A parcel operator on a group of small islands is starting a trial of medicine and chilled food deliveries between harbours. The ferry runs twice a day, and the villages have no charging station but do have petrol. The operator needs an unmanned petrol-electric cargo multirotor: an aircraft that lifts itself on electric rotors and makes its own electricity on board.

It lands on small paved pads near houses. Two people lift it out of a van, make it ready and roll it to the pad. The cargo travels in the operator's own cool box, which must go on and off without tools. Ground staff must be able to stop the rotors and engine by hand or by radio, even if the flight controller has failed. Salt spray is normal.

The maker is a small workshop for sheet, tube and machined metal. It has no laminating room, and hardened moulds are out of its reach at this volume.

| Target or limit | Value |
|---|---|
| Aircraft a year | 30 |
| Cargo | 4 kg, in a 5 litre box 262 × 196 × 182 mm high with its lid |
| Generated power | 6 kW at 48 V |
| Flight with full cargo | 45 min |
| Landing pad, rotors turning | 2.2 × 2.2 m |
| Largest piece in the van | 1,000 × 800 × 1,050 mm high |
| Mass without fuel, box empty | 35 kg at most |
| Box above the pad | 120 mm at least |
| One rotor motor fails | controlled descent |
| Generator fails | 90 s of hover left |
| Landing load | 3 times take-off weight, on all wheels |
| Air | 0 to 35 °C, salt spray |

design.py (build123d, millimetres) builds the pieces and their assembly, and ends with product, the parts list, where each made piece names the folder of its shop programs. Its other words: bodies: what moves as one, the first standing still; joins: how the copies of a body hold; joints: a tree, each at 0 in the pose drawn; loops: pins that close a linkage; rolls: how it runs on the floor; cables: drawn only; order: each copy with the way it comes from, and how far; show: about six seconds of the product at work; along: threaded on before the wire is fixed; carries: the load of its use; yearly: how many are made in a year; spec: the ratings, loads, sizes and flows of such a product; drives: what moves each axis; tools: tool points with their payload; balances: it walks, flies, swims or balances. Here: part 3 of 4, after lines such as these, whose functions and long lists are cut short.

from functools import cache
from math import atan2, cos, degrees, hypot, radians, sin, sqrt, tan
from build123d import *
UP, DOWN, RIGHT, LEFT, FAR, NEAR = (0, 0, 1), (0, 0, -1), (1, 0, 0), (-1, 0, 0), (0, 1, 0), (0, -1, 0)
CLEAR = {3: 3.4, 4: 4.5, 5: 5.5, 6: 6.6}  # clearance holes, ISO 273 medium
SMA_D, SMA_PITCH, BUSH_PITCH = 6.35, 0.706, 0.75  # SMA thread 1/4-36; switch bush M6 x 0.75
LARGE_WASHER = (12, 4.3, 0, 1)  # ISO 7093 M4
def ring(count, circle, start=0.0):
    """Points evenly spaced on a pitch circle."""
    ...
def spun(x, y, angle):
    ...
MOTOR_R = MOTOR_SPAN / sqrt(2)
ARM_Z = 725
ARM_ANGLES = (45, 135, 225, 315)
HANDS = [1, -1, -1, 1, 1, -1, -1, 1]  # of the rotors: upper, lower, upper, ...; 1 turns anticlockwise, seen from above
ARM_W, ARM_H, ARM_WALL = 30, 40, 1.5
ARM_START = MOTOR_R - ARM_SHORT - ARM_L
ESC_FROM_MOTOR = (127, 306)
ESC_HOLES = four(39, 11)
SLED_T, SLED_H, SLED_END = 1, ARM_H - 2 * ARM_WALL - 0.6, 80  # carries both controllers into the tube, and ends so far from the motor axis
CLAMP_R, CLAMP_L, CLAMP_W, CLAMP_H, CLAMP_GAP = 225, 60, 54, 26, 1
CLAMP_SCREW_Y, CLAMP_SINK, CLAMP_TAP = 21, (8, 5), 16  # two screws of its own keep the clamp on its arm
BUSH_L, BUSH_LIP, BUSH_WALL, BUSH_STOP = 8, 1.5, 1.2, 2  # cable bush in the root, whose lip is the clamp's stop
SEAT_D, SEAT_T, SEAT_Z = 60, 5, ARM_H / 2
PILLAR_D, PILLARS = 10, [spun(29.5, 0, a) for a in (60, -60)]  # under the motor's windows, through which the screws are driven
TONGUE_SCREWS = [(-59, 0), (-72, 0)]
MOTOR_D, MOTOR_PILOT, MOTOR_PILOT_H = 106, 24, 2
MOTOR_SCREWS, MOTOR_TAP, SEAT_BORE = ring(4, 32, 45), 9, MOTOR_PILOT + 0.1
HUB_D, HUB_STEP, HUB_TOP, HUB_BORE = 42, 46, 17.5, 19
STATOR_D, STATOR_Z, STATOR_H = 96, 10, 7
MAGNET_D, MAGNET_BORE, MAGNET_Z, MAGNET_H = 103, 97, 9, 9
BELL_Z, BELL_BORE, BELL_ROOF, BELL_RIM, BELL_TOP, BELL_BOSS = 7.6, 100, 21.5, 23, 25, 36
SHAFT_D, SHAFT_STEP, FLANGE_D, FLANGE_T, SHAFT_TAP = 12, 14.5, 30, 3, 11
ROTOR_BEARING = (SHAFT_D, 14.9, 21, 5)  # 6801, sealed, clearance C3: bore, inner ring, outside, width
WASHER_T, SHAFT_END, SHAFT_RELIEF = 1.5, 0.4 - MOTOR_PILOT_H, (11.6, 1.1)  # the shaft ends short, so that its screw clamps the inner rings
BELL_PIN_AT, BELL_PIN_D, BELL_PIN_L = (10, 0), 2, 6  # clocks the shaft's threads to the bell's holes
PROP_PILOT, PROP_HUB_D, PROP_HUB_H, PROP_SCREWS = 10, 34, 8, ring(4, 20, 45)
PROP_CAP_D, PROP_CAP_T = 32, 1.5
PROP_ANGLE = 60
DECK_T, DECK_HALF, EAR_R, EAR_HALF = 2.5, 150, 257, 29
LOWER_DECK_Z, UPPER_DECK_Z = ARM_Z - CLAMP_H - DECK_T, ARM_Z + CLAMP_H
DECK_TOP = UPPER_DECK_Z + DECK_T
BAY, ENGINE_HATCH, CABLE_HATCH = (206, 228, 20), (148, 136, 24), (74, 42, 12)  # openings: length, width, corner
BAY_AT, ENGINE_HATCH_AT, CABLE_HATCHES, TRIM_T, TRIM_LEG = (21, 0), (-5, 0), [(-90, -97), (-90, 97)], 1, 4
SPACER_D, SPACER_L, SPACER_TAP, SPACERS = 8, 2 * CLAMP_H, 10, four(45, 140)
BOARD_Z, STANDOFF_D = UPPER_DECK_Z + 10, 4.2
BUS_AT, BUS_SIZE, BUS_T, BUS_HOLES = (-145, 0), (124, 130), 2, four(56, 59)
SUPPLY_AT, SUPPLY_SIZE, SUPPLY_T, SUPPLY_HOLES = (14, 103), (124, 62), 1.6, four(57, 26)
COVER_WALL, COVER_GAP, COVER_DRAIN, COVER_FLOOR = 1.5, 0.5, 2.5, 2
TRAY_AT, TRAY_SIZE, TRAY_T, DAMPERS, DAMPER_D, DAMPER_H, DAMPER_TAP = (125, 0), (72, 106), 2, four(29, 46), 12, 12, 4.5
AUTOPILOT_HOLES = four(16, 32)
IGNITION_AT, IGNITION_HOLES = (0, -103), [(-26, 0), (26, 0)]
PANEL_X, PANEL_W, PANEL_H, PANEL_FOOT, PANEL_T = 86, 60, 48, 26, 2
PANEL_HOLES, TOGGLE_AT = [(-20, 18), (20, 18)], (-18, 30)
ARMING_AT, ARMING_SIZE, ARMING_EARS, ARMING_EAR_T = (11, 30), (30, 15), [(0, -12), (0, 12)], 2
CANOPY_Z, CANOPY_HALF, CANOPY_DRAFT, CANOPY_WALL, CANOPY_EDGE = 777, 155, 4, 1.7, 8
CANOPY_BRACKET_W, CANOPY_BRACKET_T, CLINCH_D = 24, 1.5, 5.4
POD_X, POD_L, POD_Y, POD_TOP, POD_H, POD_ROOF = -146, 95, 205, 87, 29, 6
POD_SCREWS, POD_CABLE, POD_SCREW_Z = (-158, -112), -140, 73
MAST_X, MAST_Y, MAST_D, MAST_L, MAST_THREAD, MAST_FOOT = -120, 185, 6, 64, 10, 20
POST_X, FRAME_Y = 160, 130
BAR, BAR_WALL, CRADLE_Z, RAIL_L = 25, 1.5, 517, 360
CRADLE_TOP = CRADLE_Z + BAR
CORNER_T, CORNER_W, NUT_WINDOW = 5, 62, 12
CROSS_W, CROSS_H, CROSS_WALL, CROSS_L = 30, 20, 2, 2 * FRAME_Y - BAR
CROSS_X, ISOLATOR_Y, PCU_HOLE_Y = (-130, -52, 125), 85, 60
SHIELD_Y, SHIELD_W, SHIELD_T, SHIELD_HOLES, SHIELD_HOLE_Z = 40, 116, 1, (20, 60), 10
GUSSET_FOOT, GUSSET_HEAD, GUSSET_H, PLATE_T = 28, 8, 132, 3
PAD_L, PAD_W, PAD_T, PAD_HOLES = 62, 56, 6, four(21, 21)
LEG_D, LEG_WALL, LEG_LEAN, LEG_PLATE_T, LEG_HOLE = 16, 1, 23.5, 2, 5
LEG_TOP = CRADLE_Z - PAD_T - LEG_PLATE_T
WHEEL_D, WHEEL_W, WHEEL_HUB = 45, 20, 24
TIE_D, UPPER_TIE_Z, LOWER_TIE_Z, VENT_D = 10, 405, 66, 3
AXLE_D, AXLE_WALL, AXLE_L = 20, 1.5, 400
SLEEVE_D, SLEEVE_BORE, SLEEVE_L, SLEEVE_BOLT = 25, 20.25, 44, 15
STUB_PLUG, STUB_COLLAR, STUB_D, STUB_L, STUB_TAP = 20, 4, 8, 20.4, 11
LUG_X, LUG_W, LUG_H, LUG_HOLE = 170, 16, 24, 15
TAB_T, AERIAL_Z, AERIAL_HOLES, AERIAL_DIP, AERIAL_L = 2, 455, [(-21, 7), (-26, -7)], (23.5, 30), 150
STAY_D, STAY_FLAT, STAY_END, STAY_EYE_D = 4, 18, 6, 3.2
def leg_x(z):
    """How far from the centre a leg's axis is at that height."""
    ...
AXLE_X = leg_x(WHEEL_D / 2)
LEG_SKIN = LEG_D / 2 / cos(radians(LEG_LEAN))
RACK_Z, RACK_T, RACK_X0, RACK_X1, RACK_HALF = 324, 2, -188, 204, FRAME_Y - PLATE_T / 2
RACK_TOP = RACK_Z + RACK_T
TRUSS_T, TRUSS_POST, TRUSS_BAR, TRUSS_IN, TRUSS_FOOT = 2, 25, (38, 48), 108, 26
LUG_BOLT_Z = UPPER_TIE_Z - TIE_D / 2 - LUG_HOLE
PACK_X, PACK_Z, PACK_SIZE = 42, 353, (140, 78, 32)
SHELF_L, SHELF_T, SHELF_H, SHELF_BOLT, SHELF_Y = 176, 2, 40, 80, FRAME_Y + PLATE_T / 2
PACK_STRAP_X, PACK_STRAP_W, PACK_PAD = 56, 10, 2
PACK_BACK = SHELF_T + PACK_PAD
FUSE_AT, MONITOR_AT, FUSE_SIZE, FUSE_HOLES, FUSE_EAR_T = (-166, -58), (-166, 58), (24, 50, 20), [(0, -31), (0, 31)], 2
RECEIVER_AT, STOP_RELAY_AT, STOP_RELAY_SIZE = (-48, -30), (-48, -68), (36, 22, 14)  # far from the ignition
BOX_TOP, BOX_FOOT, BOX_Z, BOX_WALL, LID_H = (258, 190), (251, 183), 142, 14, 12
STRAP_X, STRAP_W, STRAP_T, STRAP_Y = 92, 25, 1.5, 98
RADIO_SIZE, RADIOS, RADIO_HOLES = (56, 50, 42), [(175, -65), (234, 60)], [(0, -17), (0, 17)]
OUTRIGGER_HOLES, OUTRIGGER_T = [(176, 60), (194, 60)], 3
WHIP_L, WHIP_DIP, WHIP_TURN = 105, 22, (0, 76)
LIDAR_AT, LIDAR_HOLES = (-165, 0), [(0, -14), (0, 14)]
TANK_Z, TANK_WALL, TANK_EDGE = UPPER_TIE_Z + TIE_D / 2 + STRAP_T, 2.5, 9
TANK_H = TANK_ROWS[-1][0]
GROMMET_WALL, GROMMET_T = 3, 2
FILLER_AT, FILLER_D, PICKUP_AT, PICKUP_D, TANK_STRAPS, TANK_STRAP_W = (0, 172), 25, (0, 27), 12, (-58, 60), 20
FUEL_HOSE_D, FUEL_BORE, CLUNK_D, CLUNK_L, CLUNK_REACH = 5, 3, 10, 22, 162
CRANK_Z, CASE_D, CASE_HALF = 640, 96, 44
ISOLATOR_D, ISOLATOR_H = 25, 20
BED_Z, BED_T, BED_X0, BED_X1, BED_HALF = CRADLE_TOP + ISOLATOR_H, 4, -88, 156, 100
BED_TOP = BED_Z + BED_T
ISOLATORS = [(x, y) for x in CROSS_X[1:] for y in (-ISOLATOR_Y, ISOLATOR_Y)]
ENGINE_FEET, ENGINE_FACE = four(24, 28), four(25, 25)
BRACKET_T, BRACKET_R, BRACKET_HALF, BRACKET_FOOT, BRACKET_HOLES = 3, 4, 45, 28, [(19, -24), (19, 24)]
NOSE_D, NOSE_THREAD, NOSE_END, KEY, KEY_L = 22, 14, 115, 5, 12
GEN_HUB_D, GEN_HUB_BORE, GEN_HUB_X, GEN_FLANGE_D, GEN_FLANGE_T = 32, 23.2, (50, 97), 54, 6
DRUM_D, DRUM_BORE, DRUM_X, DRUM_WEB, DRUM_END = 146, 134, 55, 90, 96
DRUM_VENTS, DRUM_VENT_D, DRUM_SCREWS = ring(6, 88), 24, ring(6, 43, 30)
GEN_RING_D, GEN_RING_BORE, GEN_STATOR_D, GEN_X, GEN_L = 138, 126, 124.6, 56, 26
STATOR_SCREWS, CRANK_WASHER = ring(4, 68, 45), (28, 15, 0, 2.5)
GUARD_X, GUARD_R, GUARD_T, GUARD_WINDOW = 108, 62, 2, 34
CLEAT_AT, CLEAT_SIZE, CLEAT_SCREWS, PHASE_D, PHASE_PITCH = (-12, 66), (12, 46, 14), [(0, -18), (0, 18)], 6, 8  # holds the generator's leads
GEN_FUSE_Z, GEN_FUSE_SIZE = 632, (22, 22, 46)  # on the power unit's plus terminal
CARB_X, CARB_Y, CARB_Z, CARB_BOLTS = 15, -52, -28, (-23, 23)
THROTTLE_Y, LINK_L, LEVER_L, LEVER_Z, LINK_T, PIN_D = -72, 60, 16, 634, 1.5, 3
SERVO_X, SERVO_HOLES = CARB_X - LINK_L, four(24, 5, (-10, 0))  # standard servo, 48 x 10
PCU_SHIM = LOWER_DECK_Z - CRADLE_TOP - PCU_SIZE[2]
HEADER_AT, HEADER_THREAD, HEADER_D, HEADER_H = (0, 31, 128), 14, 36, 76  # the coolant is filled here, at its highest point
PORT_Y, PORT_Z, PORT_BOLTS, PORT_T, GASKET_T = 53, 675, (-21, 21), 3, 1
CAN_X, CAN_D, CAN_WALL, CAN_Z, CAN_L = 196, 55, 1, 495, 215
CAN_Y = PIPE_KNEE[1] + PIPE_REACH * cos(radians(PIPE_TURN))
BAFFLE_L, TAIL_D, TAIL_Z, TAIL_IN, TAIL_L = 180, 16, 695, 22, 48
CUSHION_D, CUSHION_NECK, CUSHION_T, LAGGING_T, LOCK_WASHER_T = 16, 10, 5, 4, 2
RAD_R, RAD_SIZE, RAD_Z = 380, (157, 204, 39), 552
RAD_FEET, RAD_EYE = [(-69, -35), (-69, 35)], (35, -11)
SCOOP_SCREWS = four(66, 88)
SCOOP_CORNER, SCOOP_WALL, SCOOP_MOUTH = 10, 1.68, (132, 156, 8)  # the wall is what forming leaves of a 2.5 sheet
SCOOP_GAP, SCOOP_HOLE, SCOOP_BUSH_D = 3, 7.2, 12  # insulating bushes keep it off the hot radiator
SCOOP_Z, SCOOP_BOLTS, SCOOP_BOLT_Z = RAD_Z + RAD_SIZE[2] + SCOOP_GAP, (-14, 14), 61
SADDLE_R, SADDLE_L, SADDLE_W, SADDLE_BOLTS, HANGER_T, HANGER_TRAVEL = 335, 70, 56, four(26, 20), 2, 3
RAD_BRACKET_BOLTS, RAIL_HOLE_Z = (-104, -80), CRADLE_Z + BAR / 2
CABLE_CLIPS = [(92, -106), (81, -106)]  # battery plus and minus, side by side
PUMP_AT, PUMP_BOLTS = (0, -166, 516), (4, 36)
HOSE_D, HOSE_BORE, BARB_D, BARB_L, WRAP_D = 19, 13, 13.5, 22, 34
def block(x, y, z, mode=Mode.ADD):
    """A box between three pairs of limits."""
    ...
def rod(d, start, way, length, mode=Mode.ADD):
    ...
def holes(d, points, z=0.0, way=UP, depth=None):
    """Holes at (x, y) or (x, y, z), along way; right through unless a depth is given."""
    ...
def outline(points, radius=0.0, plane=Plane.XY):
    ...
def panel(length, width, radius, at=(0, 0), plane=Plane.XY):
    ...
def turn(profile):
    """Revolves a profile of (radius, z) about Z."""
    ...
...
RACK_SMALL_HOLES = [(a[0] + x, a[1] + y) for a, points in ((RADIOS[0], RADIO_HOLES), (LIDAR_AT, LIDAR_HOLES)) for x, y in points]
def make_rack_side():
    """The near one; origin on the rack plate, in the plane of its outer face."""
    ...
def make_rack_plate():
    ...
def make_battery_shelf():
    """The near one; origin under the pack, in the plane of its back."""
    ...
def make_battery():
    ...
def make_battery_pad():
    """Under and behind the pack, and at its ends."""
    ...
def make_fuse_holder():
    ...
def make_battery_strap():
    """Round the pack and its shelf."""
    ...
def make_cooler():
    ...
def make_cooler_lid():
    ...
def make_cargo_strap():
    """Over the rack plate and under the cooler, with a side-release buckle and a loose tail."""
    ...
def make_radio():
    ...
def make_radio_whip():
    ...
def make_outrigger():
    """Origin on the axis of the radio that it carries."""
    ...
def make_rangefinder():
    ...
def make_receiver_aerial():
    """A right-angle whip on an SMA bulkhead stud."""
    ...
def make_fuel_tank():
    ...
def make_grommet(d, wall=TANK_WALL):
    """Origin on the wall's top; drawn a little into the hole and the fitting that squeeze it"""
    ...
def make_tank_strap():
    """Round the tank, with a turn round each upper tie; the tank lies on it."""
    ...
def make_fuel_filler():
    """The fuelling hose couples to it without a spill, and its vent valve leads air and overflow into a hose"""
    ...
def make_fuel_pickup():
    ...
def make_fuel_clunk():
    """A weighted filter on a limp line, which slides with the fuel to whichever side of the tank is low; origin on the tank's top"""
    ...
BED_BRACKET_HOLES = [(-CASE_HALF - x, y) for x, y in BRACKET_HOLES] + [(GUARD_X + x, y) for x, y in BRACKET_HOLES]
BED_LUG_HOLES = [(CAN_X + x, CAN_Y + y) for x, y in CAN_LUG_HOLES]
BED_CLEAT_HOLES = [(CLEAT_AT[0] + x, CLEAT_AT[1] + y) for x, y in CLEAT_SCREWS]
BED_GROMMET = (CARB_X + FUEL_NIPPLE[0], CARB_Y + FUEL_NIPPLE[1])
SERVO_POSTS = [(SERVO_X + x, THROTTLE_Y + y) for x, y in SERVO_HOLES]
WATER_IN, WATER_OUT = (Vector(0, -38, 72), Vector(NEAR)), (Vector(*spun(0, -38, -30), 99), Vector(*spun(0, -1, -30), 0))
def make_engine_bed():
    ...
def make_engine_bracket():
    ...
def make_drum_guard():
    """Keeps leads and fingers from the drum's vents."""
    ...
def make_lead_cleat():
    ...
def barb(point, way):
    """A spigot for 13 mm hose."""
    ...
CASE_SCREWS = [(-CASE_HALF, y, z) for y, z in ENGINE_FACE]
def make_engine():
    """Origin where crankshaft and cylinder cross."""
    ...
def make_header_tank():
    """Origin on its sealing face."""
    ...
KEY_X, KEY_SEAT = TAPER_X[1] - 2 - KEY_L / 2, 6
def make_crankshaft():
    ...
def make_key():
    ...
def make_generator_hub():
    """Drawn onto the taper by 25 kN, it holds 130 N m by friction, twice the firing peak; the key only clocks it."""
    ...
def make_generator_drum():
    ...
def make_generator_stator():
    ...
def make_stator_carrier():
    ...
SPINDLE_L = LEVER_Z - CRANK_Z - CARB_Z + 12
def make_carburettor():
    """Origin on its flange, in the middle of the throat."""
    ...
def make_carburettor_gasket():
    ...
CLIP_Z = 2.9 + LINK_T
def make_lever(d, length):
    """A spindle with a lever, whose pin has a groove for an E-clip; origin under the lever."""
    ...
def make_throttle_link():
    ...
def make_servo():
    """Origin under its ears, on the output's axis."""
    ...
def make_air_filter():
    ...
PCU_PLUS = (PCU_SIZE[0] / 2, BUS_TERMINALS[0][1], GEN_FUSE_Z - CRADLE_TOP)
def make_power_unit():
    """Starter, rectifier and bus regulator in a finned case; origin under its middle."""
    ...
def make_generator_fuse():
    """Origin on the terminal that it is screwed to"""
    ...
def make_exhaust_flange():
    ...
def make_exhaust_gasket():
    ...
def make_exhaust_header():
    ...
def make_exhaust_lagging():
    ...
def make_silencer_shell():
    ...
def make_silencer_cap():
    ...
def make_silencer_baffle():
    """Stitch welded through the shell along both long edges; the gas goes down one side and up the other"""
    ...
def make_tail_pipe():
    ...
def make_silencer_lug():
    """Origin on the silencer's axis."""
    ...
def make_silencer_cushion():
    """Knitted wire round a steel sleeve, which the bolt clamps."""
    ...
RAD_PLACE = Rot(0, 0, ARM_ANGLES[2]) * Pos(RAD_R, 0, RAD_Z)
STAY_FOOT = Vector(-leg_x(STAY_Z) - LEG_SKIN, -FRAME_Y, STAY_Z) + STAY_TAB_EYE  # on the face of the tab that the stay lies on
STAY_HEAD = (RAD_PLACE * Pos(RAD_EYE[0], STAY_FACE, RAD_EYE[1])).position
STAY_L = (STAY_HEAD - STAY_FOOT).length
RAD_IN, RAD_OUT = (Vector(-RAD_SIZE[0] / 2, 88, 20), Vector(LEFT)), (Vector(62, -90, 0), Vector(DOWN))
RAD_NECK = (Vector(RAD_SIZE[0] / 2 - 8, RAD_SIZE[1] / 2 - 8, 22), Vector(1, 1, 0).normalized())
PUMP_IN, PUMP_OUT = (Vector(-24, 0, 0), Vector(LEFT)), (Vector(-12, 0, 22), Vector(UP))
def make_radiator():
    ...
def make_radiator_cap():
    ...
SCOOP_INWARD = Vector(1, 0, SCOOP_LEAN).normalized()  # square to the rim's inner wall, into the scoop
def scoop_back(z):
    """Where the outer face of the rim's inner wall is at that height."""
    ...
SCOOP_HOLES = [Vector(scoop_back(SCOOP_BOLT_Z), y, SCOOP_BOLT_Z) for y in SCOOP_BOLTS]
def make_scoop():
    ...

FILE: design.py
@cache
def make_scoop_bush():
    """Origin on the scoop's floor; its neck takes the screw's force."""
    neck = SCOOP_HOLE / 2 - 0.2
    with BuildPart() as bush:
        turn([(2.15, -SCOOP_GAP), (SCOOP_BUSH_D / 2, -SCOOP_GAP), (SCOOP_BUSH_D / 2, 0), (neck, 0), (neck, SCOOP_WALL), (2.15, SCOOP_WALL)])
    return bush.part


HANGER_SHIFT = Vector(RAD_R - SADDLE_R, 0, SCOOP_Z - ARM_Z + ARM_H / 2)  # from the hanger's origin to the scoop's


@cache
def make_scoop_hanger():
    """Origin under the arm, below the saddle's middle."""
    wall = [(scoop_back(z) + HANGER_SHIFT.X - HANGER_T / SCOOP_INWARD.X, z + HANGER_SHIFT.Z) for z in (-HANGER_SHIFT.Z, SCOOP_BOLT_Z - 10)]
    with BuildPart() as hanger:
        extrude(folded([(SADDLE_L / 2, 0), *wall], HANGER_T, HANGER_T, Plane.XZ), SADDLE_W / 2, both=True)
        holes(CLEAR[4], SADDLE_BOLTS)
        with BuildSketch(Plane(sum(SCOOP_HOLES, Vector()) / 2 + HANGER_SHIFT, x_dir=FAR, z_dir=-SCOOP_INWARD)):
            with Locations(*[(y, 0) for y in SCOOP_BOLTS]):
                SlotCenterToCenter(HANGER_TRAVEL, CLEAR[4], rotation=90)
        extrude(amount=2 * HANGER_T, both=True, mode=Mode.SUBTRACT)
    return hanger.part


@cache
def make_arm_saddle():
    with BuildPart() as saddle:
        extrude(panel(SADDLE_L, SADDLE_W, 6), PLATE_T)
        holes(CLEAR[4], SADDLE_BOLTS)
        holes(22, [(0, 0)])
    return saddle.part


RAD_BRACKET_AT = Vector(sum(RAD_BRACKET_BOLTS) / 2, -FRAME_Y - BAR / 2, RAIL_HOLE_Z)
RAD_BRACKET_FEET = [tuple((RAD_PLACE * Pos(x, y, 0)).position - RAD_BRACKET_AT)[:2] for x, y in RAD_FEET]


@cache
def make_radiator_bracket():
    """Origin on the rail's outer face, between its two bolts."""
    top = RAD_Z - RAIL_HOLE_Z
    (x0, y0), (x1, y1) = sorted(RAD_BRACKET_FEET)
    with BuildPart() as bracket:
        extrude(folded([(0, -9), (0, top), (y1 - 12, top)], PLATE_T, BRACKET_R, Plane.YZ), -x0 + 20, both=True)
        extrude(outline([(22, 1), (22, -22), (x1 + 8, y1 - 9), (x1 - 4, y1 - 9), (x0 - 9, y0 - 4), (x0 - 9, y0 + 8), (-84, -22), (-84, 1)]), 2 * top, both=True, mode=Mode.INTERSECT)
        extrude(outline([(-16, -26), (x1 - 2, y1 + 22), (x0 + 24, y0), (-78, -30)], 6), 2 * top, both=True, mode=Mode.SUBTRACT)
        holes(CLEAR[5], RAD_BRACKET_FEET)
        holes(CLEAR[5], [(x - RAD_BRACKET_AT.X, 0, 0) for x in RAD_BRACKET_BOLTS], way=FAR)
    return bracket.part


@cache
def make_radiator_stay():
    """A rod with hammered ends; origin in its lower eye, the flats square to z."""
    thick, wide, neck = 0.4 * STAY_D, 1.96 * STAY_D, STAY_FLAT - STAY_END + 1.2 * STAY_D
    with BuildPart() as stay:
        with BuildSketch(Plane.YZ.offset(STAY_FLAT - STAY_END)) as flat:
            SlotOverall(wide, thick)
        extrude(amount=-STAY_FLAT)
        with BuildSketch(Plane.YZ.offset(neck)) as round_:
            Circle(STAY_D / 2)
        extrude(amount=STAY_L / 2 - neck)
        loft([flat.sketch, round_.sketch])
        holes(STAY_EYE_D, [(0, 0)])
        mirror(about=Plane.YZ.offset(STAY_L / 2))
    return stay.part


PUMP_FACE = -FRAME_Y - BAR / 2 - PUMP_AT[1]


@cache
def make_pump():
    with BuildPart() as pump:
        rod(44, (-24, 0, 0), RIGHT, 22)
        rod(34, (-2, 0, -6), RIGHT, 46)
        chamfer(pump.edges().filter_by(GeomType.CIRCLE).sort_by(Axis.X)[0], 3)
        block((-2, 44), (0, PUMP_FACE), (-14, RAIL_HOLE_Z - PUMP_AT[2] + 8))
        barb(*PUMP_IN)
        barb(*PUMP_OUT)
        rod(36, (-20, 0, 0), RIGHT, 15, Mode.SUBTRACT)
        holes(5, [(x, PUMP_FACE, RAIL_HOLE_Z - PUMP_AT[2]) for x in PUMP_BOLTS], way=NEAR, depth=13)
    return pump.part


def port(place, spigot, straight):
    """Where a hose begins on a spigot, and the first corner of its run, in the aircraft's frame."""
    point, way = spigot
    return [(place * Pos(point + way * length)).position for length in (3, straight)]


ENGINE_PLACE, PUMP_PLACE = Pos(0, 0, CRANK_Z), Pos(PUMP_AT)
HOSES = {  # bend radius and corners
    "Hot hose": (30, [*port(ENGINE_PLACE, WATER_OUT, 60), Vector(-54, -106, 665), *port(RAD_PLACE, RAD_IN, 95)[::-1]]),
    "Return hose": (55, [*port(RAD_PLACE, RAD_OUT, 125), Vector(-232, -212, 427), Vector(-165, -189, 481), *port(PUMP_PLACE, PUMP_IN, 66)[::-1]]),
    "Feed hose": (30, [*port(PUMP_PLACE, PUMP_OUT, 54), Vector(-26, -126, 650), *port(ENGINE_PLACE, WATER_IN, 52)[::-1]])}


def hose_run(name):
    """The straights and bends of a hose, from its first end, which is its origin."""
    radius, corners = HOSES[name]
    with BuildLine() as run:
        FilletPolyline(*[p - corners[0] for p in corners], radius=radius)
    return run.wire()


@cache
def make_hose(name):
    run = hose_run(name)
    with BuildPart() as hose:
        sweep(annulus(HOSE_D, HOSE_BORE, Plane(run @ 0, z_dir=run % 0)), run)
    return hose.part


@cache
def make_hose_wrap():
    run = hose_run("Return hose").trim(0.52, 0.91)
    with BuildPart() as wrap:
        sweep(annulus(WRAP_D, HOSE_D + 0.04, Plane(run @ 0, z_dir=run % 0)), run)
    return wrap.part


@cache
def make_hose_clip():
    with BuildPart() as clip:
        extrude(annulus(HOSE_D + 1.6, HOSE_D), 4, both=True)
        rod(6, (HOSE_D / 2 + 3.3, -7, 0), FAR, 14)
    return clip.part


# ---------------------------------------------------------------- standard parts


@cache
def make_screw(standard, d, length):
    head, height, key = {"ISO4762": {3: (5.5, 3, 2.5), 4: (7, 4, 3), 5: (8.5, 5, 4), 6: (10, 6, 5)}, "ISO7380": {3: (5.7, 1.65, 2), 4: (7.6, 2.2, 2.5), 5: (9.5, 2.75, 3), 6: (10.5, 3.3, 4)}}[standard][d]
    crown = [(head / 2, 0.9 * height), (0.45 * head, height)] if standard == "ISO4762" else [(head / 2, 0.15 * height), (0.42 * head, 0.55 * height), (0.64 * key, height)]
    with BuildPart() as screw:
        turn([(0, -length), (0.38 * d, -length), (d / 2, 0.12 * d - length), (d / 2, 0), (head / 2, 0), *crown, (0, height)])
        extrude(outline(ring(6, key / cos(radians(30))), plane=Plane.XY.offset(0.45 * height)), height, dir=UP, mode=Mode.SUBTRACT)
    return screw.part


@cache
def make_nut(standard, d):
    flats, hexagon, height = {"ISO10511": {3: (5.5, 2.4, 4), 4: (7, 3.2, 5), 5: (8, 4.7, 6.2)}, "ISO4032": {14: (21, 12.8, 12.8)}, "DIN980": {5: (8, 4, 5.1)}}[standard][d]
    with BuildPart() as nut:
        extrude(outline(ring(6, flats / cos(radians(30)))), hexagon, dir=UP)
        rod(0.92 * flats, (0, 0, 0), UP, height)
        holes(d, [(0, 0)])
    return nut.part


@cache
def make_ring(outside, bore, z0, z1):
    """A bearing ring, washer, insert or clinch standoff."""
    with BuildPart() as part:
        extrude(annulus(outside, bore, Plane.XY.offset(z0)), z1 - z0)
    return part.part


@cache
def make_pin(d, length):
    with BuildPart() as pin:
        rod(d, (0, 0, 0), UP, length)
    return pin.part


def make_inner_ring(bore, land, outside, width):
    return make_ring(land, bore, 0, width)


def make_outer_ring(bore, land, outside, width):
    return make_ring(outside, land + 0.1, 0, width)


@cache
def make_clinch_nut():
    with BuildPart() as nut:
        turn([(2, -0.9), (CLINCH_D / 2, -0.9), (CLINCH_D / 2, 0), (3.95, 0), (3.95, 2), (2, 2)])
    return nut.part


@cache
def make_e_clip():
    with BuildPart() as clip:
        extrude(annulus(6, 2.3), 0.6)
        block((0, 3), (-0.95, 0.95), (0, 0.6), Mode.SUBTRACT)
    return clip.part


# ---------------------------------------------------------------- places


def at(point, way=UP):
    """A place whose z points along way: out of the work, for a screw or a nut."""
    return Plane(point, z_dir=way).location


def on(place, points, z=0.0, way=UP):
    return [place * at(p if len(p) == 3 else (*p, z), way) for p in points]


def each(places, points, z=0.0, way=UP):
    return [p for place in places for p in on(place, points, z, way)]


HERE, FLIP, HALF_TURN = Location(), Rot(180, 0, 0), Rot(0, 0, 180)
ARMS = [Pos(0, 0, ARM_Z) * Rot(0, 0, a) for a in ARM_ANGLES]
CLAMPS = [arm * Pos(CLAMP_R, 0, 0) for arm in ARMS]
MOUNTS = [arm * Pos(MOTOR_R, 0, 0) * side for arm in ARMS for side in (HERE, FLIP)]  # upper, lower, upper, ...
MOTORS = [mount * Pos(0, 0, SEAT_Z) for mount in MOUNTS]
BLADES = [Rot(0, 0, 90 - hand * (90 - PROP_ANGLE)) for hand in HANDS]
ROTORS = [Pos(motor.position) * blade * (FLIP if k % 2 else HERE) for k, (motor, blade) in enumerate(zip(MOTORS, BLADES))]
PROPS = [Pos((rotor * Pos(0, 0, BELL_TOP + PROP_HUB_H / 2)).position) * blade for rotor, blade in zip(ROTORS, BLADES)]
SLEDS = [arm * Pos(MOTOR_R, ARM_WALL - ARM_W / 2, 0) for arm in ARMS]
ESCS = [sled * Pos(-back, SLED_T, 0) for sled in SLEDS for back in ESC_FROM_MOTOR]
BEARING_Z = (-MOTOR_PILOT_H, HUB_TOP - ROTOR_BEARING[3])
SIDES = (-1, 1)
FEET = [(sx, sy) for sy in SIDES for sx in SIDES]  # near left, near right, far left, far right
HUBS = [Pos(sx * AXLE_X, sy * AXLE_L / 2, WHEEL_D / 2) * Rot(-90 * sy, 0, 0) for sx, sy in FEET]
WHEELS = [hub * Pos(0, 0, STUB_COLLAR + STUB_L / 2) for hub in HUBS]
CRANK = ENGINE_PLACE * Rot(0, 90, 0) * HALF_TURN
CARB = ENGINE_PLACE * Pos(CARB_X, CARB_Y, CARB_Z)
PORT = Pos(0, PORT_Y, PORT_Z)
CAN = Pos(CAN_X, CAN_Y, CAN_Z)
FILLER, PICKUP = Pos(*FILLER_AT, TANK_Z + TANK_H), Pos(*PICKUP_AT, TANK_Z + TANK_H)
CANOPY = Pos(0, 0, CANOPY_Z)
CANOPY_BRACKETS = [Pos(x, y, DECK_TOP) * (HERE if y > 0 else HALF_TURN) for x, y in CANOPY_FEET]
MASTS = [CANOPY * Pos(MAST_X, side * MAST_Y, POD_TOP) for side in SIDES]
POD_WALL = [(CANOPY * Pos(x, side * canopy_y(POD_SCREW_Z), POD_SCREW_Z), Vector(canopy_out(side))) for side in SIDES for x in POD_SCREWS]
TRAY = Pos(*TRAY_AT, DECK_TOP + DAMPER_H)
PANEL = Pos(PANEL_X, -DECK_HALF, LOWER_DECK_Z + DECK_T)
TRUSSES = [side * Pos(0, -RACK_HALF, RACK_TOP) for side in (HERE, HALF_TURN)]
SHELVES = [side * Pos(PACK_X, -SHELF_Y, PACK_Z) for side in (HERE, HALF_TURN)]
LUGS = [(x, sy) for sy in SIDES for x in (-LUG_X, LUG_X, -sy * PACK_X - SHELF_BOLT, -sy * PACK_X + SHELF_BOLT)]  # two for the rack and two for the shelf, each side
ARMING_PLUG = PANEL * Pos(ARMING_AT[0], 0, ARMING_AT[1]) * Rot(90, 0, 0)
RADIO_PLACES = [Pos(*RADIOS[0], RACK_Z), Pos(*RADIOS[1], RACK_TOP)]
AERIAL_TAB = Pos(-leg_x(AERIAL_Z) - LEG_SKIN, TAB_T / 2 - FRAME_Y, AERIAL_Z) * Rot(90, 0, 0)
SADDLE = ARMS[2] * Pos(SADDLE_R, 0, 0)
SCOOP = RAD_PLACE * Pos(0, 0, SCOOP_Z - RAD_Z)
SHIELD = Pos(CROSS_X[2] + CROSS_W / 2, SHIELD_Y, CRADLE_TOP - SHIELD_HOLE_Z)
GEN_FUSE = Pos(CROSS_X[0], 0, CRADLE_TOP) * Pos(PCU_PLUS)
ACROSS = Vector(*spun(0, -1, ARM_ANGLES[2]), 0)  # from the stay's lugs toward the stay
STAY_EYES = (STAY_FOOT, STAY_HEAD)
HOSE_ENDS = [(corners[a], (corners[b] - corners[a]).normalized()) for _, corners in HOSES.values() for a, b in ((0, 1), (-1, -2))]

AT = {
    "Cradle rail": [Pos(0, side * FRAME_Y, RAIL_HOLE_Z) for side in SIDES],
    "Crush tube": on(HERE, [(x, side * FRAME_Y) for side in SIDES for x in RAD_BRACKET_BOLTS + PUMP_BOLTS], RAIL_HOLE_Z, FAR),
    "Cable clip": [Pos(x, y, RAIL_HOLE_Z) * HALF_TURN for x, y in CABLE_CLIPS],
    "Cross member": [Pos(x, 0, CRADLE_TOP) for x in CROSS_X],
    "Post": [Pos(sx * POST_X, sy * FRAME_Y, CRADLE_TOP) for sx, sy in FEET],
    "Gusset": [Pos(POST_X - BAR / 2, side * FRAME_Y - PLATE_T / 2, CRADLE_TOP) * HALF_TURN * Rot(90, 0, 0) for side in SIDES],
    "Corner plate": [CLAMPS[k] * Pos(0, 0, LOWER_DECK_Z - CORNER_T / 2 - ARM_Z) * side for k, side in ((2, FLIP), (3, HERE), (1, HERE), (0, FLIP))],
    "Leg pad": [Pos(sx * POST_X, sy * FRAME_Y, CRADLE_Z - PAD_T) for sx, sy in FEET],
    "Leg plate": [Pos(sx * POST_X, sy * FRAME_Y, LEG_TOP) for sx, sy in FEET],
    "Leg": [Pos(sx * POST_X, sy * FRAME_Y, LEG_TOP) * Rot(0, 0, 90 - 90 * sx) * Rot(0, -LEG_LEAN, 0) for sx, sy in FEET],
    "Upper tie": [Pos(0, side * FRAME_Y, UPPER_TIE_Z) for side in SIDES],
    "Lower tie": [Pos(0, side * FRAME_Y, LOWER_TIE_Z) for side in SIDES],
    "Axle sleeve": [Pos(sx * AXLE_X, sy * FRAME_Y, WHEEL_D / 2) * Rot(-90 * sy, 0, 0) for sx, sy in FEET],
    "Rack lug": [Pos(x, sy * FRAME_Y + PLATE_T / 2, UPPER_TIE_Z - TIE_D / 2) * Rot(90, 0, 0) for x, sy in LUGS],
    "Axle": [Pos(side * AXLE_X, 0, WHEEL_D / 2) * Rot(90, 0, 0) for side in SIDES],
    "Wheel washer": [hub * Pos(0, 0, STUB_COLLAR + STUB_L) for hub in HUBS],
    "Arm": [arm * Pos(ARM_START, 0, 0) for arm in ARMS],
    "Arm clamp": [clamp * side for side in (FLIP, HERE) for clamp in CLAMPS],
    "Spacer": on(HERE, SPACERS, LOWER_DECK_Z + DECK_T) + on(HERE, SERVO_POSTS, BED_TOP),
    "Standoff": on(HERE, STANDOFFS, UPPER_DECK_Z),
    "Damper": on(HERE, DECK_DAMPERS, DECK_TOP),

    "Power unit shim": on(HERE, PCU_TOP_HOLES, LOWER_DECK_Z - PCU_SHIM),
    "Saddle spacer": on(SADDLE, SADDLE_BOLTS),
    "Isolator": on(HERE, ISOLATORS, CRADLE_TOP),
    "Clinch nut": each(CANOPY_BRACKETS, [tuple(CANOPY_NUT)], way=-Vector(canopy_out(1))),
    "Pod insert": [place * at((0, 0, 0), -way) for place, way in POD_WALL],
    "Hose clip": [Plane(point + way * 10, x_dir=way.cross(Vector(UP) if abs(way.Z) < 0.5 else Vector(FAR)).cross(way), z_dir=way).location for point, way in HOSE_ENDS],
    "Link clip": on(HERE, [(x, THROTTLE_Y - LEVER_L) for x in (SERVO_X, CARB_X)], LEVER_Z + CLIP_Z),
    "Receiver aerial": [AERIAL_TAB * Pos(*point, TAB_T) * Rot(0, 0, 180 + dip) for point, dip in zip(AERIAL_HOLES, AERIAL_DIP)],
    "Aerial nut": on(AERIAL_TAB, AERIAL_HOLES, 0, DOWN),
    "Switch nut": [PANEL * Pos(TOGGLE_AT[0], 0, TOGGLE_AT[1]) * Rot(90, 0, 0)],
    "Radio whip": [place * Pos(12, 0, -RADIO_SIZE[2]) * Rot(0, 0, a) for place, a in zip(RADIO_PLACES, WHIP_TURN)],
    "Battery strap": [shelf * Pos(x, 0, 0) for shelf in SHELVES for x in (-PACK_STRAP_X, PACK_STRAP_X)],
    "Bearing outer ring": [motor * Pos(0, 0, z) for motor in MOTORS for z in BEARING_Z],
    "Lock washer": on(PORT, [(0, PORT_T, z) for z in PORT_BOLTS], way=FAR),
    "Silencer cushion": on(HERE, BED_LUG_HOLES, BED_TOP),
    "Scoop bush": on(SCOOP, SCOOP_SCREWS),
    "Scoop washer": on(SCOOP, SCOOP_SCREWS, SCOOP_WALL) + on(SCOOP, [tuple(p + SCOOP_INWARD * SCOOP_WALL) for p in SCOOP_HOLES], way=SCOOP_INWARD),
}

SOCKET, BUTTON, LOCK, PLAIN, HOT_LOCK = "ISO4762", "ISO7380", "ISO10511", "ISO4032", "DIN980"
SCREWS = {  # standard, thread, length, places
    "Motor screw": (SOCKET, 4, 12, each(MOUNTS, MOTOR_SCREWS, SEAT_Z - SEAT_T, DOWN)),
    "Pillar screw": (SOCKET, 4, 30, each(MOUNTS, PILLARS[:1], SEAT_Z)),
    "Shaft screw": (BUTTON, 5, 10, each(ROTORS, [(0, 0)], -MOTOR_PILOT_H - WASHER_T, DOWN)),
    "Propeller screw": (BUTTON, 3, 16, each(ROTORS, PROP_SCREWS, BELL_TOP + PROP_HUB_H + PROP_CAP_T)),
    "Mount screw": (BUTTON, 4, 8, each(MOUNTS, TONGUE_SCREWS, ARM_H / 2)),
    "Controller screw": (BUTTON, 3, 8, each(ESCS, [(x, -ARM_WALL - SLED_T, z) for x, z in ESC_HOLES], way=NEAR)),
    "Clamp screw": (SOCKET, 4, 35, each(AT["Arm clamp"], [(0, CLAMP_SCREW_Y)], CLAMP_H - CLAMP_SINK[1])),
    "Key screw": (SOCKET, 4, 5, [clamp * Pos(*key, CLAMP_H) for clamp, key in zip(CLAMPS, ARM_KEYS)]),
    "Clamp bolt": (SOCKET, 5, 65, on(HERE, DECK_BOLTS, DECK_TOP)),  # these and the cradle bolts are tightened to 3.5 N m
    "Cradle bolt": (SOCKET, 5, 70, on(HERE, DECK_CRADLE_BOLTS, DECK_TOP)),
    "Spacer screw": (BUTTON, 4, 10, on(HERE, SPACERS, LOWER_DECK_Z, DOWN) + on(HERE, SPACERS, DECK_TOP) + on(HERE, SERVO_POSTS, BED_Z, DOWN) + on(HERE, SERVO_POSTS, BED_TOP + SPACER_L + 2.5)),
    "Leg screw": (SOCKET, 4, 8, each(AT["Leg plate"], PAD_HOLES, 0, DOWN)),
    "Axle bolt": (BUTTON, 4, 35, [at((sx * (AXLE_X - SLEEVE_D / 2), sy * (FRAME_Y + SLEEVE_BOLT), WHEEL_D / 2), (-sx, 0, 0)) for sx, sy in FEET]),
    "Wheel screw": (BUTTON, 4, 10, each(HUBS, [(0, 0)], STUB_COLLAR + STUB_L + LARGE_WASHER[3])),
    "Lug bolt": (BUTTON, 5, 12, [at((x, sy * (FRAME_Y + PLATE_T / 2), LUG_BOLT_Z), (0, sy, 0)) for x, sy in LUGS if abs(x) == LUG_X]),
    "Rack bolt": (BUTTON, 4, 10, on(HERE, RACK_BOLTS + FUSE_BOLTS, RACK_Z, DOWN)),
    "Outrigger bolt": (BUTTON, 4, 12, on(HERE, OUTRIGGER_HOLES, RACK_Z, DOWN)),
    "Shelf bolt": (BUTTON, 5, 12, each(SHELVES, [(x, -SHELF_T, LUG_BOLT_Z - PACK_Z) for x in (-SHELF_BOLT, SHELF_BOLT)], way=NEAR)),
    "Radio screw": (BUTTON, 3, 8, on(HERE, RACK_SMALL_HOLES, RACK_TOP) + on(RADIO_PLACES[1], RADIO_HOLES, OUTRIGGER_T)),
    "Isolator screw": (BUTTON, 6, 10, on(HERE, ISOLATORS, CRADLE_TOP - CROSS_WALL, DOWN) + on(HERE, ISOLATORS, BED_TOP)),
    "Engine screw": (SOCKET, 6, 16, on(HERE, ENGINE_FEET, BED_Z, DOWN) + on(ENGINE_PLACE, [(x - BRACKET_T, y, z) for x, y, z in CASE_SCREWS], way=LEFT)),
    "Bed bolt": (SOCKET, 5, 16, on(HERE, BED_BRACKET_HOLES, BED_Z, DOWN)),
    "Silencer bolt": (SOCKET, 5, 25, on(HERE, BED_LUG_HOLES, BED_Z, DOWN)),
    "Cleat screw": (BUTTON, 4, 10, on(HERE, BED_CLEAT_HOLES, BED_Z, DOWN)),
    "Stator screw": (SOCKET, 5, 50, on(CRANK, STATOR_SCREWS, GEN_X + GEN_L)),
    "Drum screw": (SOCKET, 5, 12, on(CRANK, DRUM_SCREWS, DRUM_END)),
    "Carburettor screw": (SOCKET, 5, 16, on(CARB, [(x, -6, 0) for x in CARB_BOLTS], way=NEAR)),
    "Exhaust screw": (SOCKET, 5, 16, each(AT["Lock washer"], [(0, 0)], LOCK_WASHER_T)),
    "Power unit screw": (SOCKET, 5, 12, on(HERE, PCU_HOLES, CRADLE_TOP - CROSS_WALL, DOWN)),
    "Shim screw": (SOCKET, 5, 16, on(HERE, PCU_TOP_HOLES, LOWER_DECK_Z + DECK_T)),
    "Fuse screw": (SOCKET, 6, 20, on(GEN_FUSE, [(GEN_FUSE_SIZE[0] / 2, 0, 0)], way=RIGHT)),
    "Shield bolt": (BUTTON, 4, 10, on(SHIELD, [(SHIELD_T, y - SHIELD_Y, 0) for y in SHIELD_HOLES], way=RIGHT)),
    "Rail bolt": (SOCKET, 5, 35, [at((x, -BAR / 2 - FRAME_Y - PLATE_T, RAIL_HOLE_Z), NEAR) for x in RAD_BRACKET_BOLTS] + [at((x, BAR / 2 - FRAME_Y, RAIL_HOLE_Z), FAR) for x in PUMP_BOLTS]),
    "Radiator screw": (SOCKET, 5, 10, on(RAD_PLACE, RAD_FEET, -PLATE_T, DOWN)),
    "Scoop screw": (BUTTON, 4, 12, each(AT["Scoop washer"][:4], [(0, 0)], LARGE_WASHER[3])),
    "Hanger bolt": (BUTTON, 4, 12, each(AT["Scoop washer"][4:], [(0, 0)], LARGE_WASHER[3])),
    "Saddle bolt": (SOCKET, 4, 55, on(SADDLE, SADDLE_BOLTS, ARM_H / 2 + PLATE_T)),
    "Stay bolt": (SOCKET, 3, 10, [at(eye - ACROSS * TAB_T, -ACROSS) for eye in STAY_EYES]),
    "Panel bolt": (BUTTON, 4, 12, on(HERE, DECK_PANEL, LOWER_DECK_Z, DOWN)),
    "Plug bolt": (BUTTON, 3, 10, on(ARMING_PLUG, ARMING_EARS, ARMING_EAR_T)),
    "Bracket bolt": (BUTTON, 4, 10, on(HERE, CANOPY_FEET, DECK_TOP + CANOPY_BRACKET_T)),
    "Canopy screw": (BUTTON, 4, 6, each(CANOPY_BRACKETS, [tuple(CANOPY_NUT + Vector(canopy_out(1)) * (CANOPY_WALL + CANOPY_BRACKET_T))], way=canopy_out(1))),
    "Pod screw": (BUTTON, 4, 8, [place * at(-way * CANOPY_WALL, -way) for place, way in POD_WALL]),
    "Board screw": (BUTTON, 3, 8, on(HERE, STANDOFFS[:4], BOARD_Z + BUS_T + COVER_FLOOR) + on(HERE, STANDOFFS[4:], BOARD_Z + SUPPLY_T + COVER_FLOOR)),
    "Avionics screw": (BUTTON, 3, 6, on(HERE, DECK_DAMPERS + DECK_IGNITION, UPPER_DECK_Z, DOWN) + on(TRAY, DAMPERS, TRAY_T) + on(TRAY, AUTOPILOT_HOLES, 0, DOWN)),
}


def behind(name, grips):
    """The places of the nuts on the first bolts of that name."""
    return [place * Pos(0, 0, -grip) * FLIP for place, grip in zip(SCREWS[name][3], grips)]


NUTS = {  # standard, thread, places
    "Clamp nut": (LOCK, 5, behind("Clamp bolt", [DECK_TOP - LOWER_DECK_Z] * 8)),
    "Cradle nut": (LOCK, 5, behind("Cradle bolt", [DECK_TOP - LOWER_DECK_Z + CORNER_T] * 12)),
    "Axle nut": (LOCK, 4, behind("Axle bolt", [SLEEVE_D] * 4)),
    "Lug nut": (LOCK, 5, behind("Lug bolt", [PLATE_T + TRUSS_T] * 4)),
    "Rack nut": (LOCK, 4, behind("Rack bolt", [RACK_T + TRUSS_T] * 8 + [RACK_T + FUSE_EAR_T] * 4)),
    "Outrigger nut": (LOCK, 4, behind("Outrigger bolt", [RACK_T + OUTRIGGER_T] * 2)),
    "Shelf nut": (LOCK, 5, behind("Shelf bolt", [SHELF_T + PLATE_T] * 4)),
    "Plug nut": (LOCK, 3, behind("Plug bolt", [ARMING_EAR_T + PANEL_T] * 2)),
    "Bed nut": (LOCK, 5, behind("Bed bolt", [BED_T + BRACKET_T] * 2 + [BED_T + GUARD_T] * 2)),
    "Silencer nut": (HOT_LOCK, 5, behind("Silencer bolt", [BED_T + 2 * CUSHION_T + TAB_T] * 2)),
    "Shield nut": (LOCK, 4, behind("Shield bolt", [SHIELD_T + CROSS_WALL] * 2)),
    "Rail nut": (LOCK, 5, behind("Rail bolt", [BAR + PLATE_T] * 2)),
    "Hanger nut": (LOCK, 4, behind("Hanger bolt", [LARGE_WASHER[3] + SCOOP_WALL + HANGER_T] * 2)),
    "Saddle nut": (LOCK, 4, behind("Saddle bolt", [PLATE_T + ARM_H + HANGER_T] * 4)),
    "Stay nut": (LOCK, 3, behind("Stay bolt", [TAB_T + 0.4 * STAY_D] * 2)),
    "Panel nut": (LOCK, 4, behind("Panel bolt", [DECK_T + PANEL_T] * 2)),
    "Bracket nut": (LOCK, 4, behind("Bracket bolt", [DECK_T + CANOPY_BRACKET_T] * 4)),
    "Crank nut": (PLAIN, NOSE_THREAD, [CRANK * Pos(0, 0, GEN_HUB_X[1] + CRANK_WASHER[3])]),
}
AT.update({name: row[-1] for name, row in {**SCREWS, **NUTS}.items()})


def screws(name):
    return [place * make_screw(*SCREWS[name][:3]) for place in AT[name]]


def nuts(name):
    return [place * make_nut(*NUTS[name][:2]) for place in AT[name]]


if __name__ == "__main__":
    assembly = Compound(children=[
        *[p * make_cradle_rail() for p in AT["Cradle rail"]],  # Cradle rail
        *[p * make_crush_tube() for p in AT["Crush tube"]],  # Crush tube
        *[p * make_cable_clip() for p in AT["Cable clip"]],  # Cable clip
        *[p * make_cross_member() for p in AT["Cross member"]],  # Cross member
        *[p * make_post() for p in AT["Post"]],  # Post
        *[p * make_gusset() for p in AT["Gusset"]],  # Gusset
        *[p * make_corner_plate() for p in AT["Corner plate"]],  # Corner plate
        *[p * make_leg_pad() for p in AT["Leg pad"]],  # Leg pad
        SHIELD * make_heat_shield(),  # Heat shield-1
        *[p * make_leg_plate() for p in AT["Leg plate"]],  # Leg plate
        *[p * make_leg() for p in AT["Leg"]],  # Leg
        *[p * make_upper_tie() for p in AT["Upper tie"]],  # Upper tie
        *[p * make_lower_tie() for p in AT["Lower tie"]],  # Lower tie
        *[p * make_axle_sleeve() for p in AT["Axle sleeve"]],  # Axle sleeve
        *[p * make_rack_lug() for p in AT["Rack lug"]],  # Rack lug
        AERIAL_TAB * make_aerial_tab(),  # Aerial tab-1
        Pos(STAY_FOOT - STAY_TAB_EYE) * make_stay_tab(),  # Stay tab-1
        *[p * make_axle() for p in AT["Axle"]],  # Axle
        *[p * make_stub_axle() for p in HUBS],  # Stub axle
        *[p * make_wheel_hub() for p in WHEELS],  # Wheel hub
        *[p * make_tyre() for p in WHEELS],  # Tyre
        *[p * make_ring(*LARGE_WASHER) for p in AT["Wheel washer"]],  # Wheel washer
        Pos(0, 0, LOWER_DECK_Z) * make_lower_deck(),  # Lower deck-1
        Pos(0, 0, UPPER_DECK_Z) * make_upper_deck(),  # Upper deck-1
        Pos(*BAY_AT, LOWER_DECK_Z) * make_bay_trim(),  # Bay trim-1
        Pos(*ENGINE_HATCH_AT, UPPER_DECK_Z) * make_edge_trim(*ENGINE_HATCH),  # Engine hatch trim-1
        *[Pos(*point, UPPER_DECK_Z) * make_edge_trim(*CABLE_HATCH) for point in CABLE_HATCHES],  # Cable hatch trim
        *[p * make_spacer() for p in AT["Spacer"]],  # Spacer
        *[p * make_arm_clamp() for p in AT["Arm clamp"]],  # Arm clamp
        *[p * make_arm() for p in AT["Arm"]],  # Arm
        *[p * make_arm_bush() for p in AT["Arm"]],  # Arm bush
        *[p * Pos(BUSH_L, 0, 0) * make_arm_core() for p in AT["Arm"]],  # Arm core
        *[p * Rot(-90, 0, 0) * make_controller_sled() for p in SLEDS],  # Controller sled
        *[p * make_speed_controller() for p in ESCS],  # Speed controller
        *[p * make_motor_mount() for p in MOUNTS],  # Motor mount
        *[p * make_motor_base() for p in MOTORS],  # Motor base
        *[p * Pos(0, 0, STATOR_Z) * make_motor_stator() for p in MOTORS],  # Motor stator
        *[p * make_outer_ring(*ROTOR_BEARING) for p in AT["Bearing outer ring"]],  # Bearing outer ring
        *[p * make_inner_ring(*ROTOR_BEARING) for p in AT["Bearing outer ring"]],  # Bearing inner ring
        *[p * make_motor_bell() for p in ROTORS],  # Motor bell
        *[p * Pos(0, 0, MAGNET_Z) * make_magnet_ring(MAGNET_D, MAGNET_BORE, MAGNET_H, 28) for p in ROTORS],  # Motor magnet ring
        *[p * make_motor_shaft() for p in ROTORS],  # Motor shaft
        *[p * Pos(*BELL_PIN_AT, BELL_ROOF - FLANGE_T) * make_pin(BELL_PIN_D, BELL_PIN_L) for p in ROTORS],  # Bell pin
        *[p * Pos(0, 0, ROTOR_BEARING[3] - MOTOR_PILOT_H) * make_ring_spacer() for p in ROTORS],  # Ring spacer
        *[p * Pos(0, 0, -MOTOR_PILOT_H - WASHER_T) * make_shaft_washer() for p in ROTORS],  # Shaft washer
        *[p * make_propeller(1) for p, hand in zip(PROPS, HANDS) if hand > 0],  # Anticlockwise propeller
        *[p * make_propeller(-1) for p, hand in zip(PROPS, HANDS) if hand < 0],  # Clockwise propeller
        *[p * Pos(0, 0, BELL_TOP + PROP_HUB_H) * make_propeller_cap() for p in ROTORS],  # Propeller cap
        CANOPY * make_canopy(),  # Canopy-1
        CANOPY * Pos(BUNG_AT) * make_canopy_bung(),  # Canopy bung-1
        *[p * make_canopy_bracket() for p in CANOPY_BRACKETS],  # Canopy bracket
        *[p * make_clinch_nut() for p in AT["Clinch nut"]],  # Clinch nut
        MASTS[0] * make_antenna_pod(-1),  # Near antenna pod-1
        MASTS[1] * make_antenna_pod(1),  # Far antenna pod-1
        *[p * make_ring(5, 4, -6, 0) for p in AT["Pod insert"]],  # Pod insert
        *[p * make_antenna_mast() for p in MASTS],  # Antenna mast
        *[p * Pos(0, 0, MAST_L) * make_satellite_antenna() for p in MASTS],  # Satellite antenna
        *[p * make_ring(STANDOFF_D, 3, 0, BOARD_Z - UPPER_DECK_Z) for p in AT["Standoff"]],  # Standoff
        Pos(*BUS_AT, BOARD_Z) * make_distribution_board(),  # Distribution board-1
        Pos(*SUPPLY_AT, BOARD_Z) * make_supply_board(),  # Supply board-1
        Pos(*BUS_AT, BOARD_Z + BUS_T) * make_distribution_cover(),  # Distribution cover-1
        Pos(*SUPPLY_AT, BOARD_Z + SUPPLY_T) * make_supply_cover(),  # Supply cover-1
        *[p * make_damper() for p in AT["Damper"]],  # Damper
        TRAY * make_autopilot_tray(),  # Autopilot tray-1
        TRAY * Pos(0, 0, TRAY_T) * make_autopilot(),  # Autopilot-1
        Pos(*IGNITION_AT, DECK_TOP) * make_ignition_unit(),  # Ignition unit-1
        Pos(*RECEIVER_AT, RACK_TOP) * make_receiver(),  # Receiver-1
        Pos(*STOP_RELAY_AT, RACK_TOP) * make_stop_relay(),  # Stop relay-1
        PANEL * make_switch_panel(),  # Switch panel-1
        AT["Switch nut"][0] * make_toggle_switch(),  # Ignition switch-1
        AT["Switch nut"][0] * make_panel_nut(6),  # Switch nut-1
        ARMING_PLUG * make_arming_plug(),  # Arming plug-1
        *[p * make_rack_side() for p in TRUSSES],  # Rack side
        Pos(0, 0, RACK_Z) * make_rack_plate(),  # Rack plate-1
        *[p * make_battery_shelf() for p in SHELVES],  # Battery shelf
        *[p * make_battery_pad() for p in SHELVES],  # Battery pad
        *[p * Pos(0, -PACK_BACK, PACK_PAD) * make_battery() for p in SHELVES],  # Battery
        *[p * make_battery_strap() for p in AT["Battery strap"]],  # Battery strap
        Pos(*FUSE_AT, RACK_TOP) * make_fuse_holder(),  # Battery fuse-1
        Pos(*MONITOR_AT, RACK_TOP) * make_fuse_holder(),  # Battery monitor-1
        Pos(0, 0, BOX_Z) * make_cooler(),  # Cooler-1
        Pos(0, 0, RACK_Z - LID_H) * make_cooler_lid(),  # Cooler lid-1
        *[Pos(side * STRAP_X, 0, BOX_Z) * make_cargo_strap() for side in SIDES],  # Cargo strap
        RADIO_PLACES[1] * make_outrigger(),  # Outrigger-1
        *[p * make_radio() for p in RADIO_PLACES],  # Radio
        *[p * make_radio_whip() for p in AT["Radio whip"]],  # Radio whip
        Pos(*LIDAR_AT, RACK_Z) * make_rangefinder(),  # Rangefinder-1
        *[p * make_receiver_aerial() for p in AT["Receiver aerial"]],  # Receiver aerial
        *[p * make_panel_nut(SMA_D) for p in AT["Aerial nut"]],  # Aerial nut
        Pos(0, 0, TANK_Z) * make_fuel_tank(),  # Fuel tank-1
        *[Pos(x, 0, TANK_Z) * make_tank_strap() for x in TANK_STRAPS],  # Tank strap
        FILLER * make_grommet(FILLER_D),  # Filler grommet-1
        FILLER * Pos(0, 0, GROMMET_T) * make_fuel_filler(),  # Fuel filler-1
        PICKUP * make_grommet(PICKUP_D),  # Pickup grommet-1
        PICKUP * Pos(0, 0, GROMMET_T) * make_fuel_pickup(),  # Fuel pickup-1
        PICKUP * make_fuel_clunk(),  # Fuel clunk-1
        *[p * make_bobbin(ISOLATOR_D, ISOLATOR_H, 6) for p in AT["Isolator"]],  # Isolator
        Pos(0, 0, BED_Z) * make_engine_bed(),  # Engine bed-1
        Pos(*BED_GROMMET, BED_TOP) * make_grommet(FUEL_HOSE_D, BED_T),  # Bed grommet-1
        Pos(*CLEAT_AT, BED_TOP) * make_lead_cleat(),  # Lead cleat-1
        ENGINE_PLACE * make_engine(),  # Engine-1
        ENGINE_PLACE * Pos(HEADER_AT) * make_header_tank(),  # Header tank-1
        CRANK * make_crankshaft(),  # Crankshaft-1
        CRANK * Pos(0, 0, KEY_X) * make_key(),  # Crank key-1
        Pos(-CASE_HALF, 0, BED_TOP) * HALF_TURN * make_engine_bracket(),  # Engine bracket-1
        CRANK * make_generator_hub(),  # Generator hub-1
        CRANK * Pos(0, 0, GEN_HUB_X[1]) * make_ring(*CRANK_WASHER),  # Crank washer-1
        CRANK * make_generator_drum(),  # Generator drum-1
        CRANK * Pos(0, 0, GEN_X) * make_magnet_ring(GEN_RING_D, GEN_RING_BORE, GEN_L, 20),  # Generator magnet ring-1
        CRANK * Pos(0, 0, GEN_X) * make_generator_stator(),  # Generator stator-1
        CRANK * make_stator_carrier(),  # Stator carrier-1
        Pos(GUARD_X, 0, BED_TOP) * make_drum_guard(),  # Drum guard-1
        CARB * make_carburettor(),  # Carburettor-1
        CARB * make_carburettor_gasket(),  # Carburettor gasket-1
        Pos(CARB_X, THROTTLE_Y, LEVER_Z) * make_lever(5, SPINDLE_L),  # Throttle spindle-1
        CARB * Pos(0, -38, 0) * Rot(90, 0, 0) * make_air_filter(),  # Air filter-1
        Pos(SERVO_X, THROTTLE_Y, BED_TOP + SPACER_L) * make_servo(),  # Servo-1
        Pos(SERVO_X, THROTTLE_Y, LEVER_Z) * make_lever(6, 12),  # Servo horn-1
        Pos(CARB_X - LINK_L / 2, THROTTLE_Y - LEVER_L, LEVER_Z + 2.6) * make_throttle_link(),  # Throttle link-1
        *[p * make_e_clip() for p in AT["Link clip"]],  # Link clip
        Pos(CROSS_X[0], 0, CRADLE_TOP) * make_power_unit(),  # Power unit-1
        GEN_FUSE * make_generator_fuse(),  # Generator fuse-1
        *[p * make_ring(10, 5.3, 0, PCU_SHIM) for p in AT["Power unit shim"]],  # Power unit shim
        PORT * Rot(-90, 0, 0) * make_exhaust_flange(),  # Exhaust flange-1
        PORT * Rot(-90, 0, 0) * make_exhaust_gasket(),  # Exhaust gasket-1
        PORT * make_exhaust_header(),  # Exhaust header-1
        PORT * make_exhaust_lagging(),  # Exhaust lagging-1
        *[p * make_ring(9, 5.4, 0, LOCK_WASHER_T) for p in AT["Lock washer"]],  # Lock washer

        CAN * make_silencer_shell(),  # Silencer shell-1
        *[CAN * Pos(0, 0, z) * make_silencer_cap() for z in (-CAN_WALL, CAN_L)],  # Silencer cap
        CAN * Pos(CAN_WALL / 2, 0, CAN_L) * Rot(0, -90, 0) * make_silencer_baffle(),  # Silencer baffle-1
        Pos(CAN_X + TAIL_IN, CAN_Y, TAIL_Z) * Rot(0, 90, 0) * make_tail_pipe(),  # Tail pipe-1
        Pos(CAN_X, CAN_Y, BED_TOP + CUSHION_T) * make_silencer_lug(),  # Silencer lug-1
        *[p * make_silencer_cushion() for p in AT["Silencer cushion"]],  # Silencer cushion
        RAD_PLACE * make_radiator(),  # Radiator-1
        RAD_PLACE * Plane(RAD_NECK[0] + RAD_NECK[1] * 26, x_dir=UP, z_dir=RAD_NECK[1]).location * make_radiator_cap(),  # Radiator cap-1
        SCOOP * make_scoop(),  # Scoop-1
        *[p * make_scoop_bush() for p in AT["Scoop bush"]],  # Scoop bush
        *[p * make_ring(*LARGE_WASHER) for p in AT["Scoop washer"]],  # Scoop washer
        SADDLE * Pos(0, 0, -ARM_H / 2) * make_scoop_hanger(),  # Scoop hanger-1
        SADDLE * Pos(0, 0, ARM_H / 2) * make_arm_saddle(),  # Arm saddle-1
        *[p * make_saddle_spacer() for p in AT["Saddle spacer"]],  # Saddle spacer
        Pos(RAD_BRACKET_AT) * make_radiator_bracket(),  # Radiator bracket-1
        Plane(STAY_FOOT + ACROSS * 0.2 * STAY_D, x_dir=STAY_HEAD - STAY_FOOT, z_dir=ACROSS).location * make_radiator_stay(),  # Radiator stay-1
        PUMP_PLACE * make_pump(),  # Pump-1
        Pos(HOSES["Hot hose"][1][0]) * make_hose("Hot hose"),  # Hot hose-1
        Pos(HOSES["Return hose"][1][0]) * make_hose("Return hose"),  # Return hose-1
        Pos(HOSES["Return hose"][1][0]) * make_hose_wrap(),  # Hose wrap-1
        Pos(HOSES["Feed hose"][1][0]) * make_hose("Feed hose"),  # Feed hose-1
        *[p * make_hose_clip() for p in AT["Hose clip"]],  # Hose clip
        *screws("Motor screw"),  # Motor screw
        *screws("Pillar screw"),  # Pillar screw
        *screws("Shaft screw"),  # Shaft screw
        *screws("Propeller screw"),  # Propeller screw
        *screws("Mount screw"),  # Mount screw
        *screws("Controller screw"),  # Controller screw
        *screws("Clamp screw"),  # Clamp screw
        *screws("Key screw"),  # Key screw
        *screws("Clamp bolt"),  # Clamp bolt
        *screws("Cradle bolt"),  # Cradle bolt
        *screws("Spacer screw"),  # Spacer screw
        *screws("Leg screw"),  # Leg screw
        *screws("Axle bolt"),  # Axle bolt
        *screws("Wheel screw"),  # Wheel screw
        *screws("Lug bolt"),  # Lug bolt
        *screws("Rack bolt"),  # Rack bolt
        *screws("Outrigger bolt"),  # Outrigger bolt
        *screws("Shelf bolt"),  # Shelf bolt
        *screws("Radio screw"),  # Radio screw
        *screws("Isolator screw"),  # Isolator screw
        *screws("Engine screw"),  # Engine screw
        *screws("Bed bolt"),  # Bed bolt
        *screws("Silencer bolt"),  # Silencer bolt
        *screws("Cleat screw"),  # Cleat screw
        *screws("Stator screw"),  # Stator screw
        *screws("Drum screw"),  # Drum screw
        *screws("Carburettor screw"),  # Carburettor screw
        *screws("Exhaust screw"),  # Exhaust screw
        *screws("Power unit screw"),  # Power unit screw
        *screws("Shim screw"),  # Shim screw
        *screws("Fuse screw"),  # Fuse screw
        *screws("Shield bolt"),  # Shield bolt
        *screws("Rail bolt"),  # Rail bolt
        *screws("Radiator screw"),  # Radiator screw
        *screws("Scoop screw"),  # Scoop screw
        *screws("Hanger bolt"),  # Hanger bolt
        *screws("Saddle bolt"),  # Saddle bolt
        *screws("Stay bolt"),  # Stay bolt
        *screws("Panel bolt"),  # Panel bolt
        *screws("Plug bolt"),  # Plug bolt
        *screws("Bracket bolt"),  # Bracket bolt
        *screws("Canopy screw"),  # Canopy screw
        *screws("Pod screw"),  # Pod screw
        *screws("Board screw"),  # Board screw
        *screws("Avionics screw"),  # Avionics screw
        *nuts("Clamp nut"),  # Clamp nut
        *nuts("Cradle nut"),  # Cradle nut
        *nuts("Axle nut"),  # Axle nut
        *nuts("Lug nut"),  # Lug nut
        *nuts("Rack nut"),  # Rack nut
        *nuts("Outrigger nut"),  # Outrigger nut
        *nuts("Shelf nut"),  # Shelf nut
        *nuts("Plug nut"),  # Plug nut
        *nuts("Bed nut"),  # Bed nut
        *nuts("Silencer nut"),  # Silencer nut
        *nuts("Shield nut"),  # Shield nut
        *nuts("Rail nut"),  # Rail nut
        *nuts("Hanger nut"),  # Hanger nut
        *nuts("Saddle nut"),  # Saddle nut
        *nuts("Stay nut"),  # Stay nut
        *nuts("Panel nut"),  # Panel nut
        *nuts("Bracket nut"),  # Bracket nut
        *nuts("Crank nut"),  # Crank nut
    ])


# ---------------------------------------------------------------- pieces

PLATE, BENT, TUBE, STAINLESS = "aluminium 6061-T6", "aluminium 5052-H32", "aluminium 6063-T6", "stainless steel 304"
STRONG, GEAR_STEEL = "aluminium 7075-T6", "structural steel S355"
GREEN, FRAME_GREEN, ARM_GREY, SOOT = "#4b6361 paint", "#2f4246 paint", "#3a4144 paint", "#383c44 paint"
CHARCOAL, BLACK, BRONZE, BRIGHT = "#3a4144 anodised aluminium", "#30323a anodised aluminium", "#8f7f70 anodised aluminium", "aluminium"
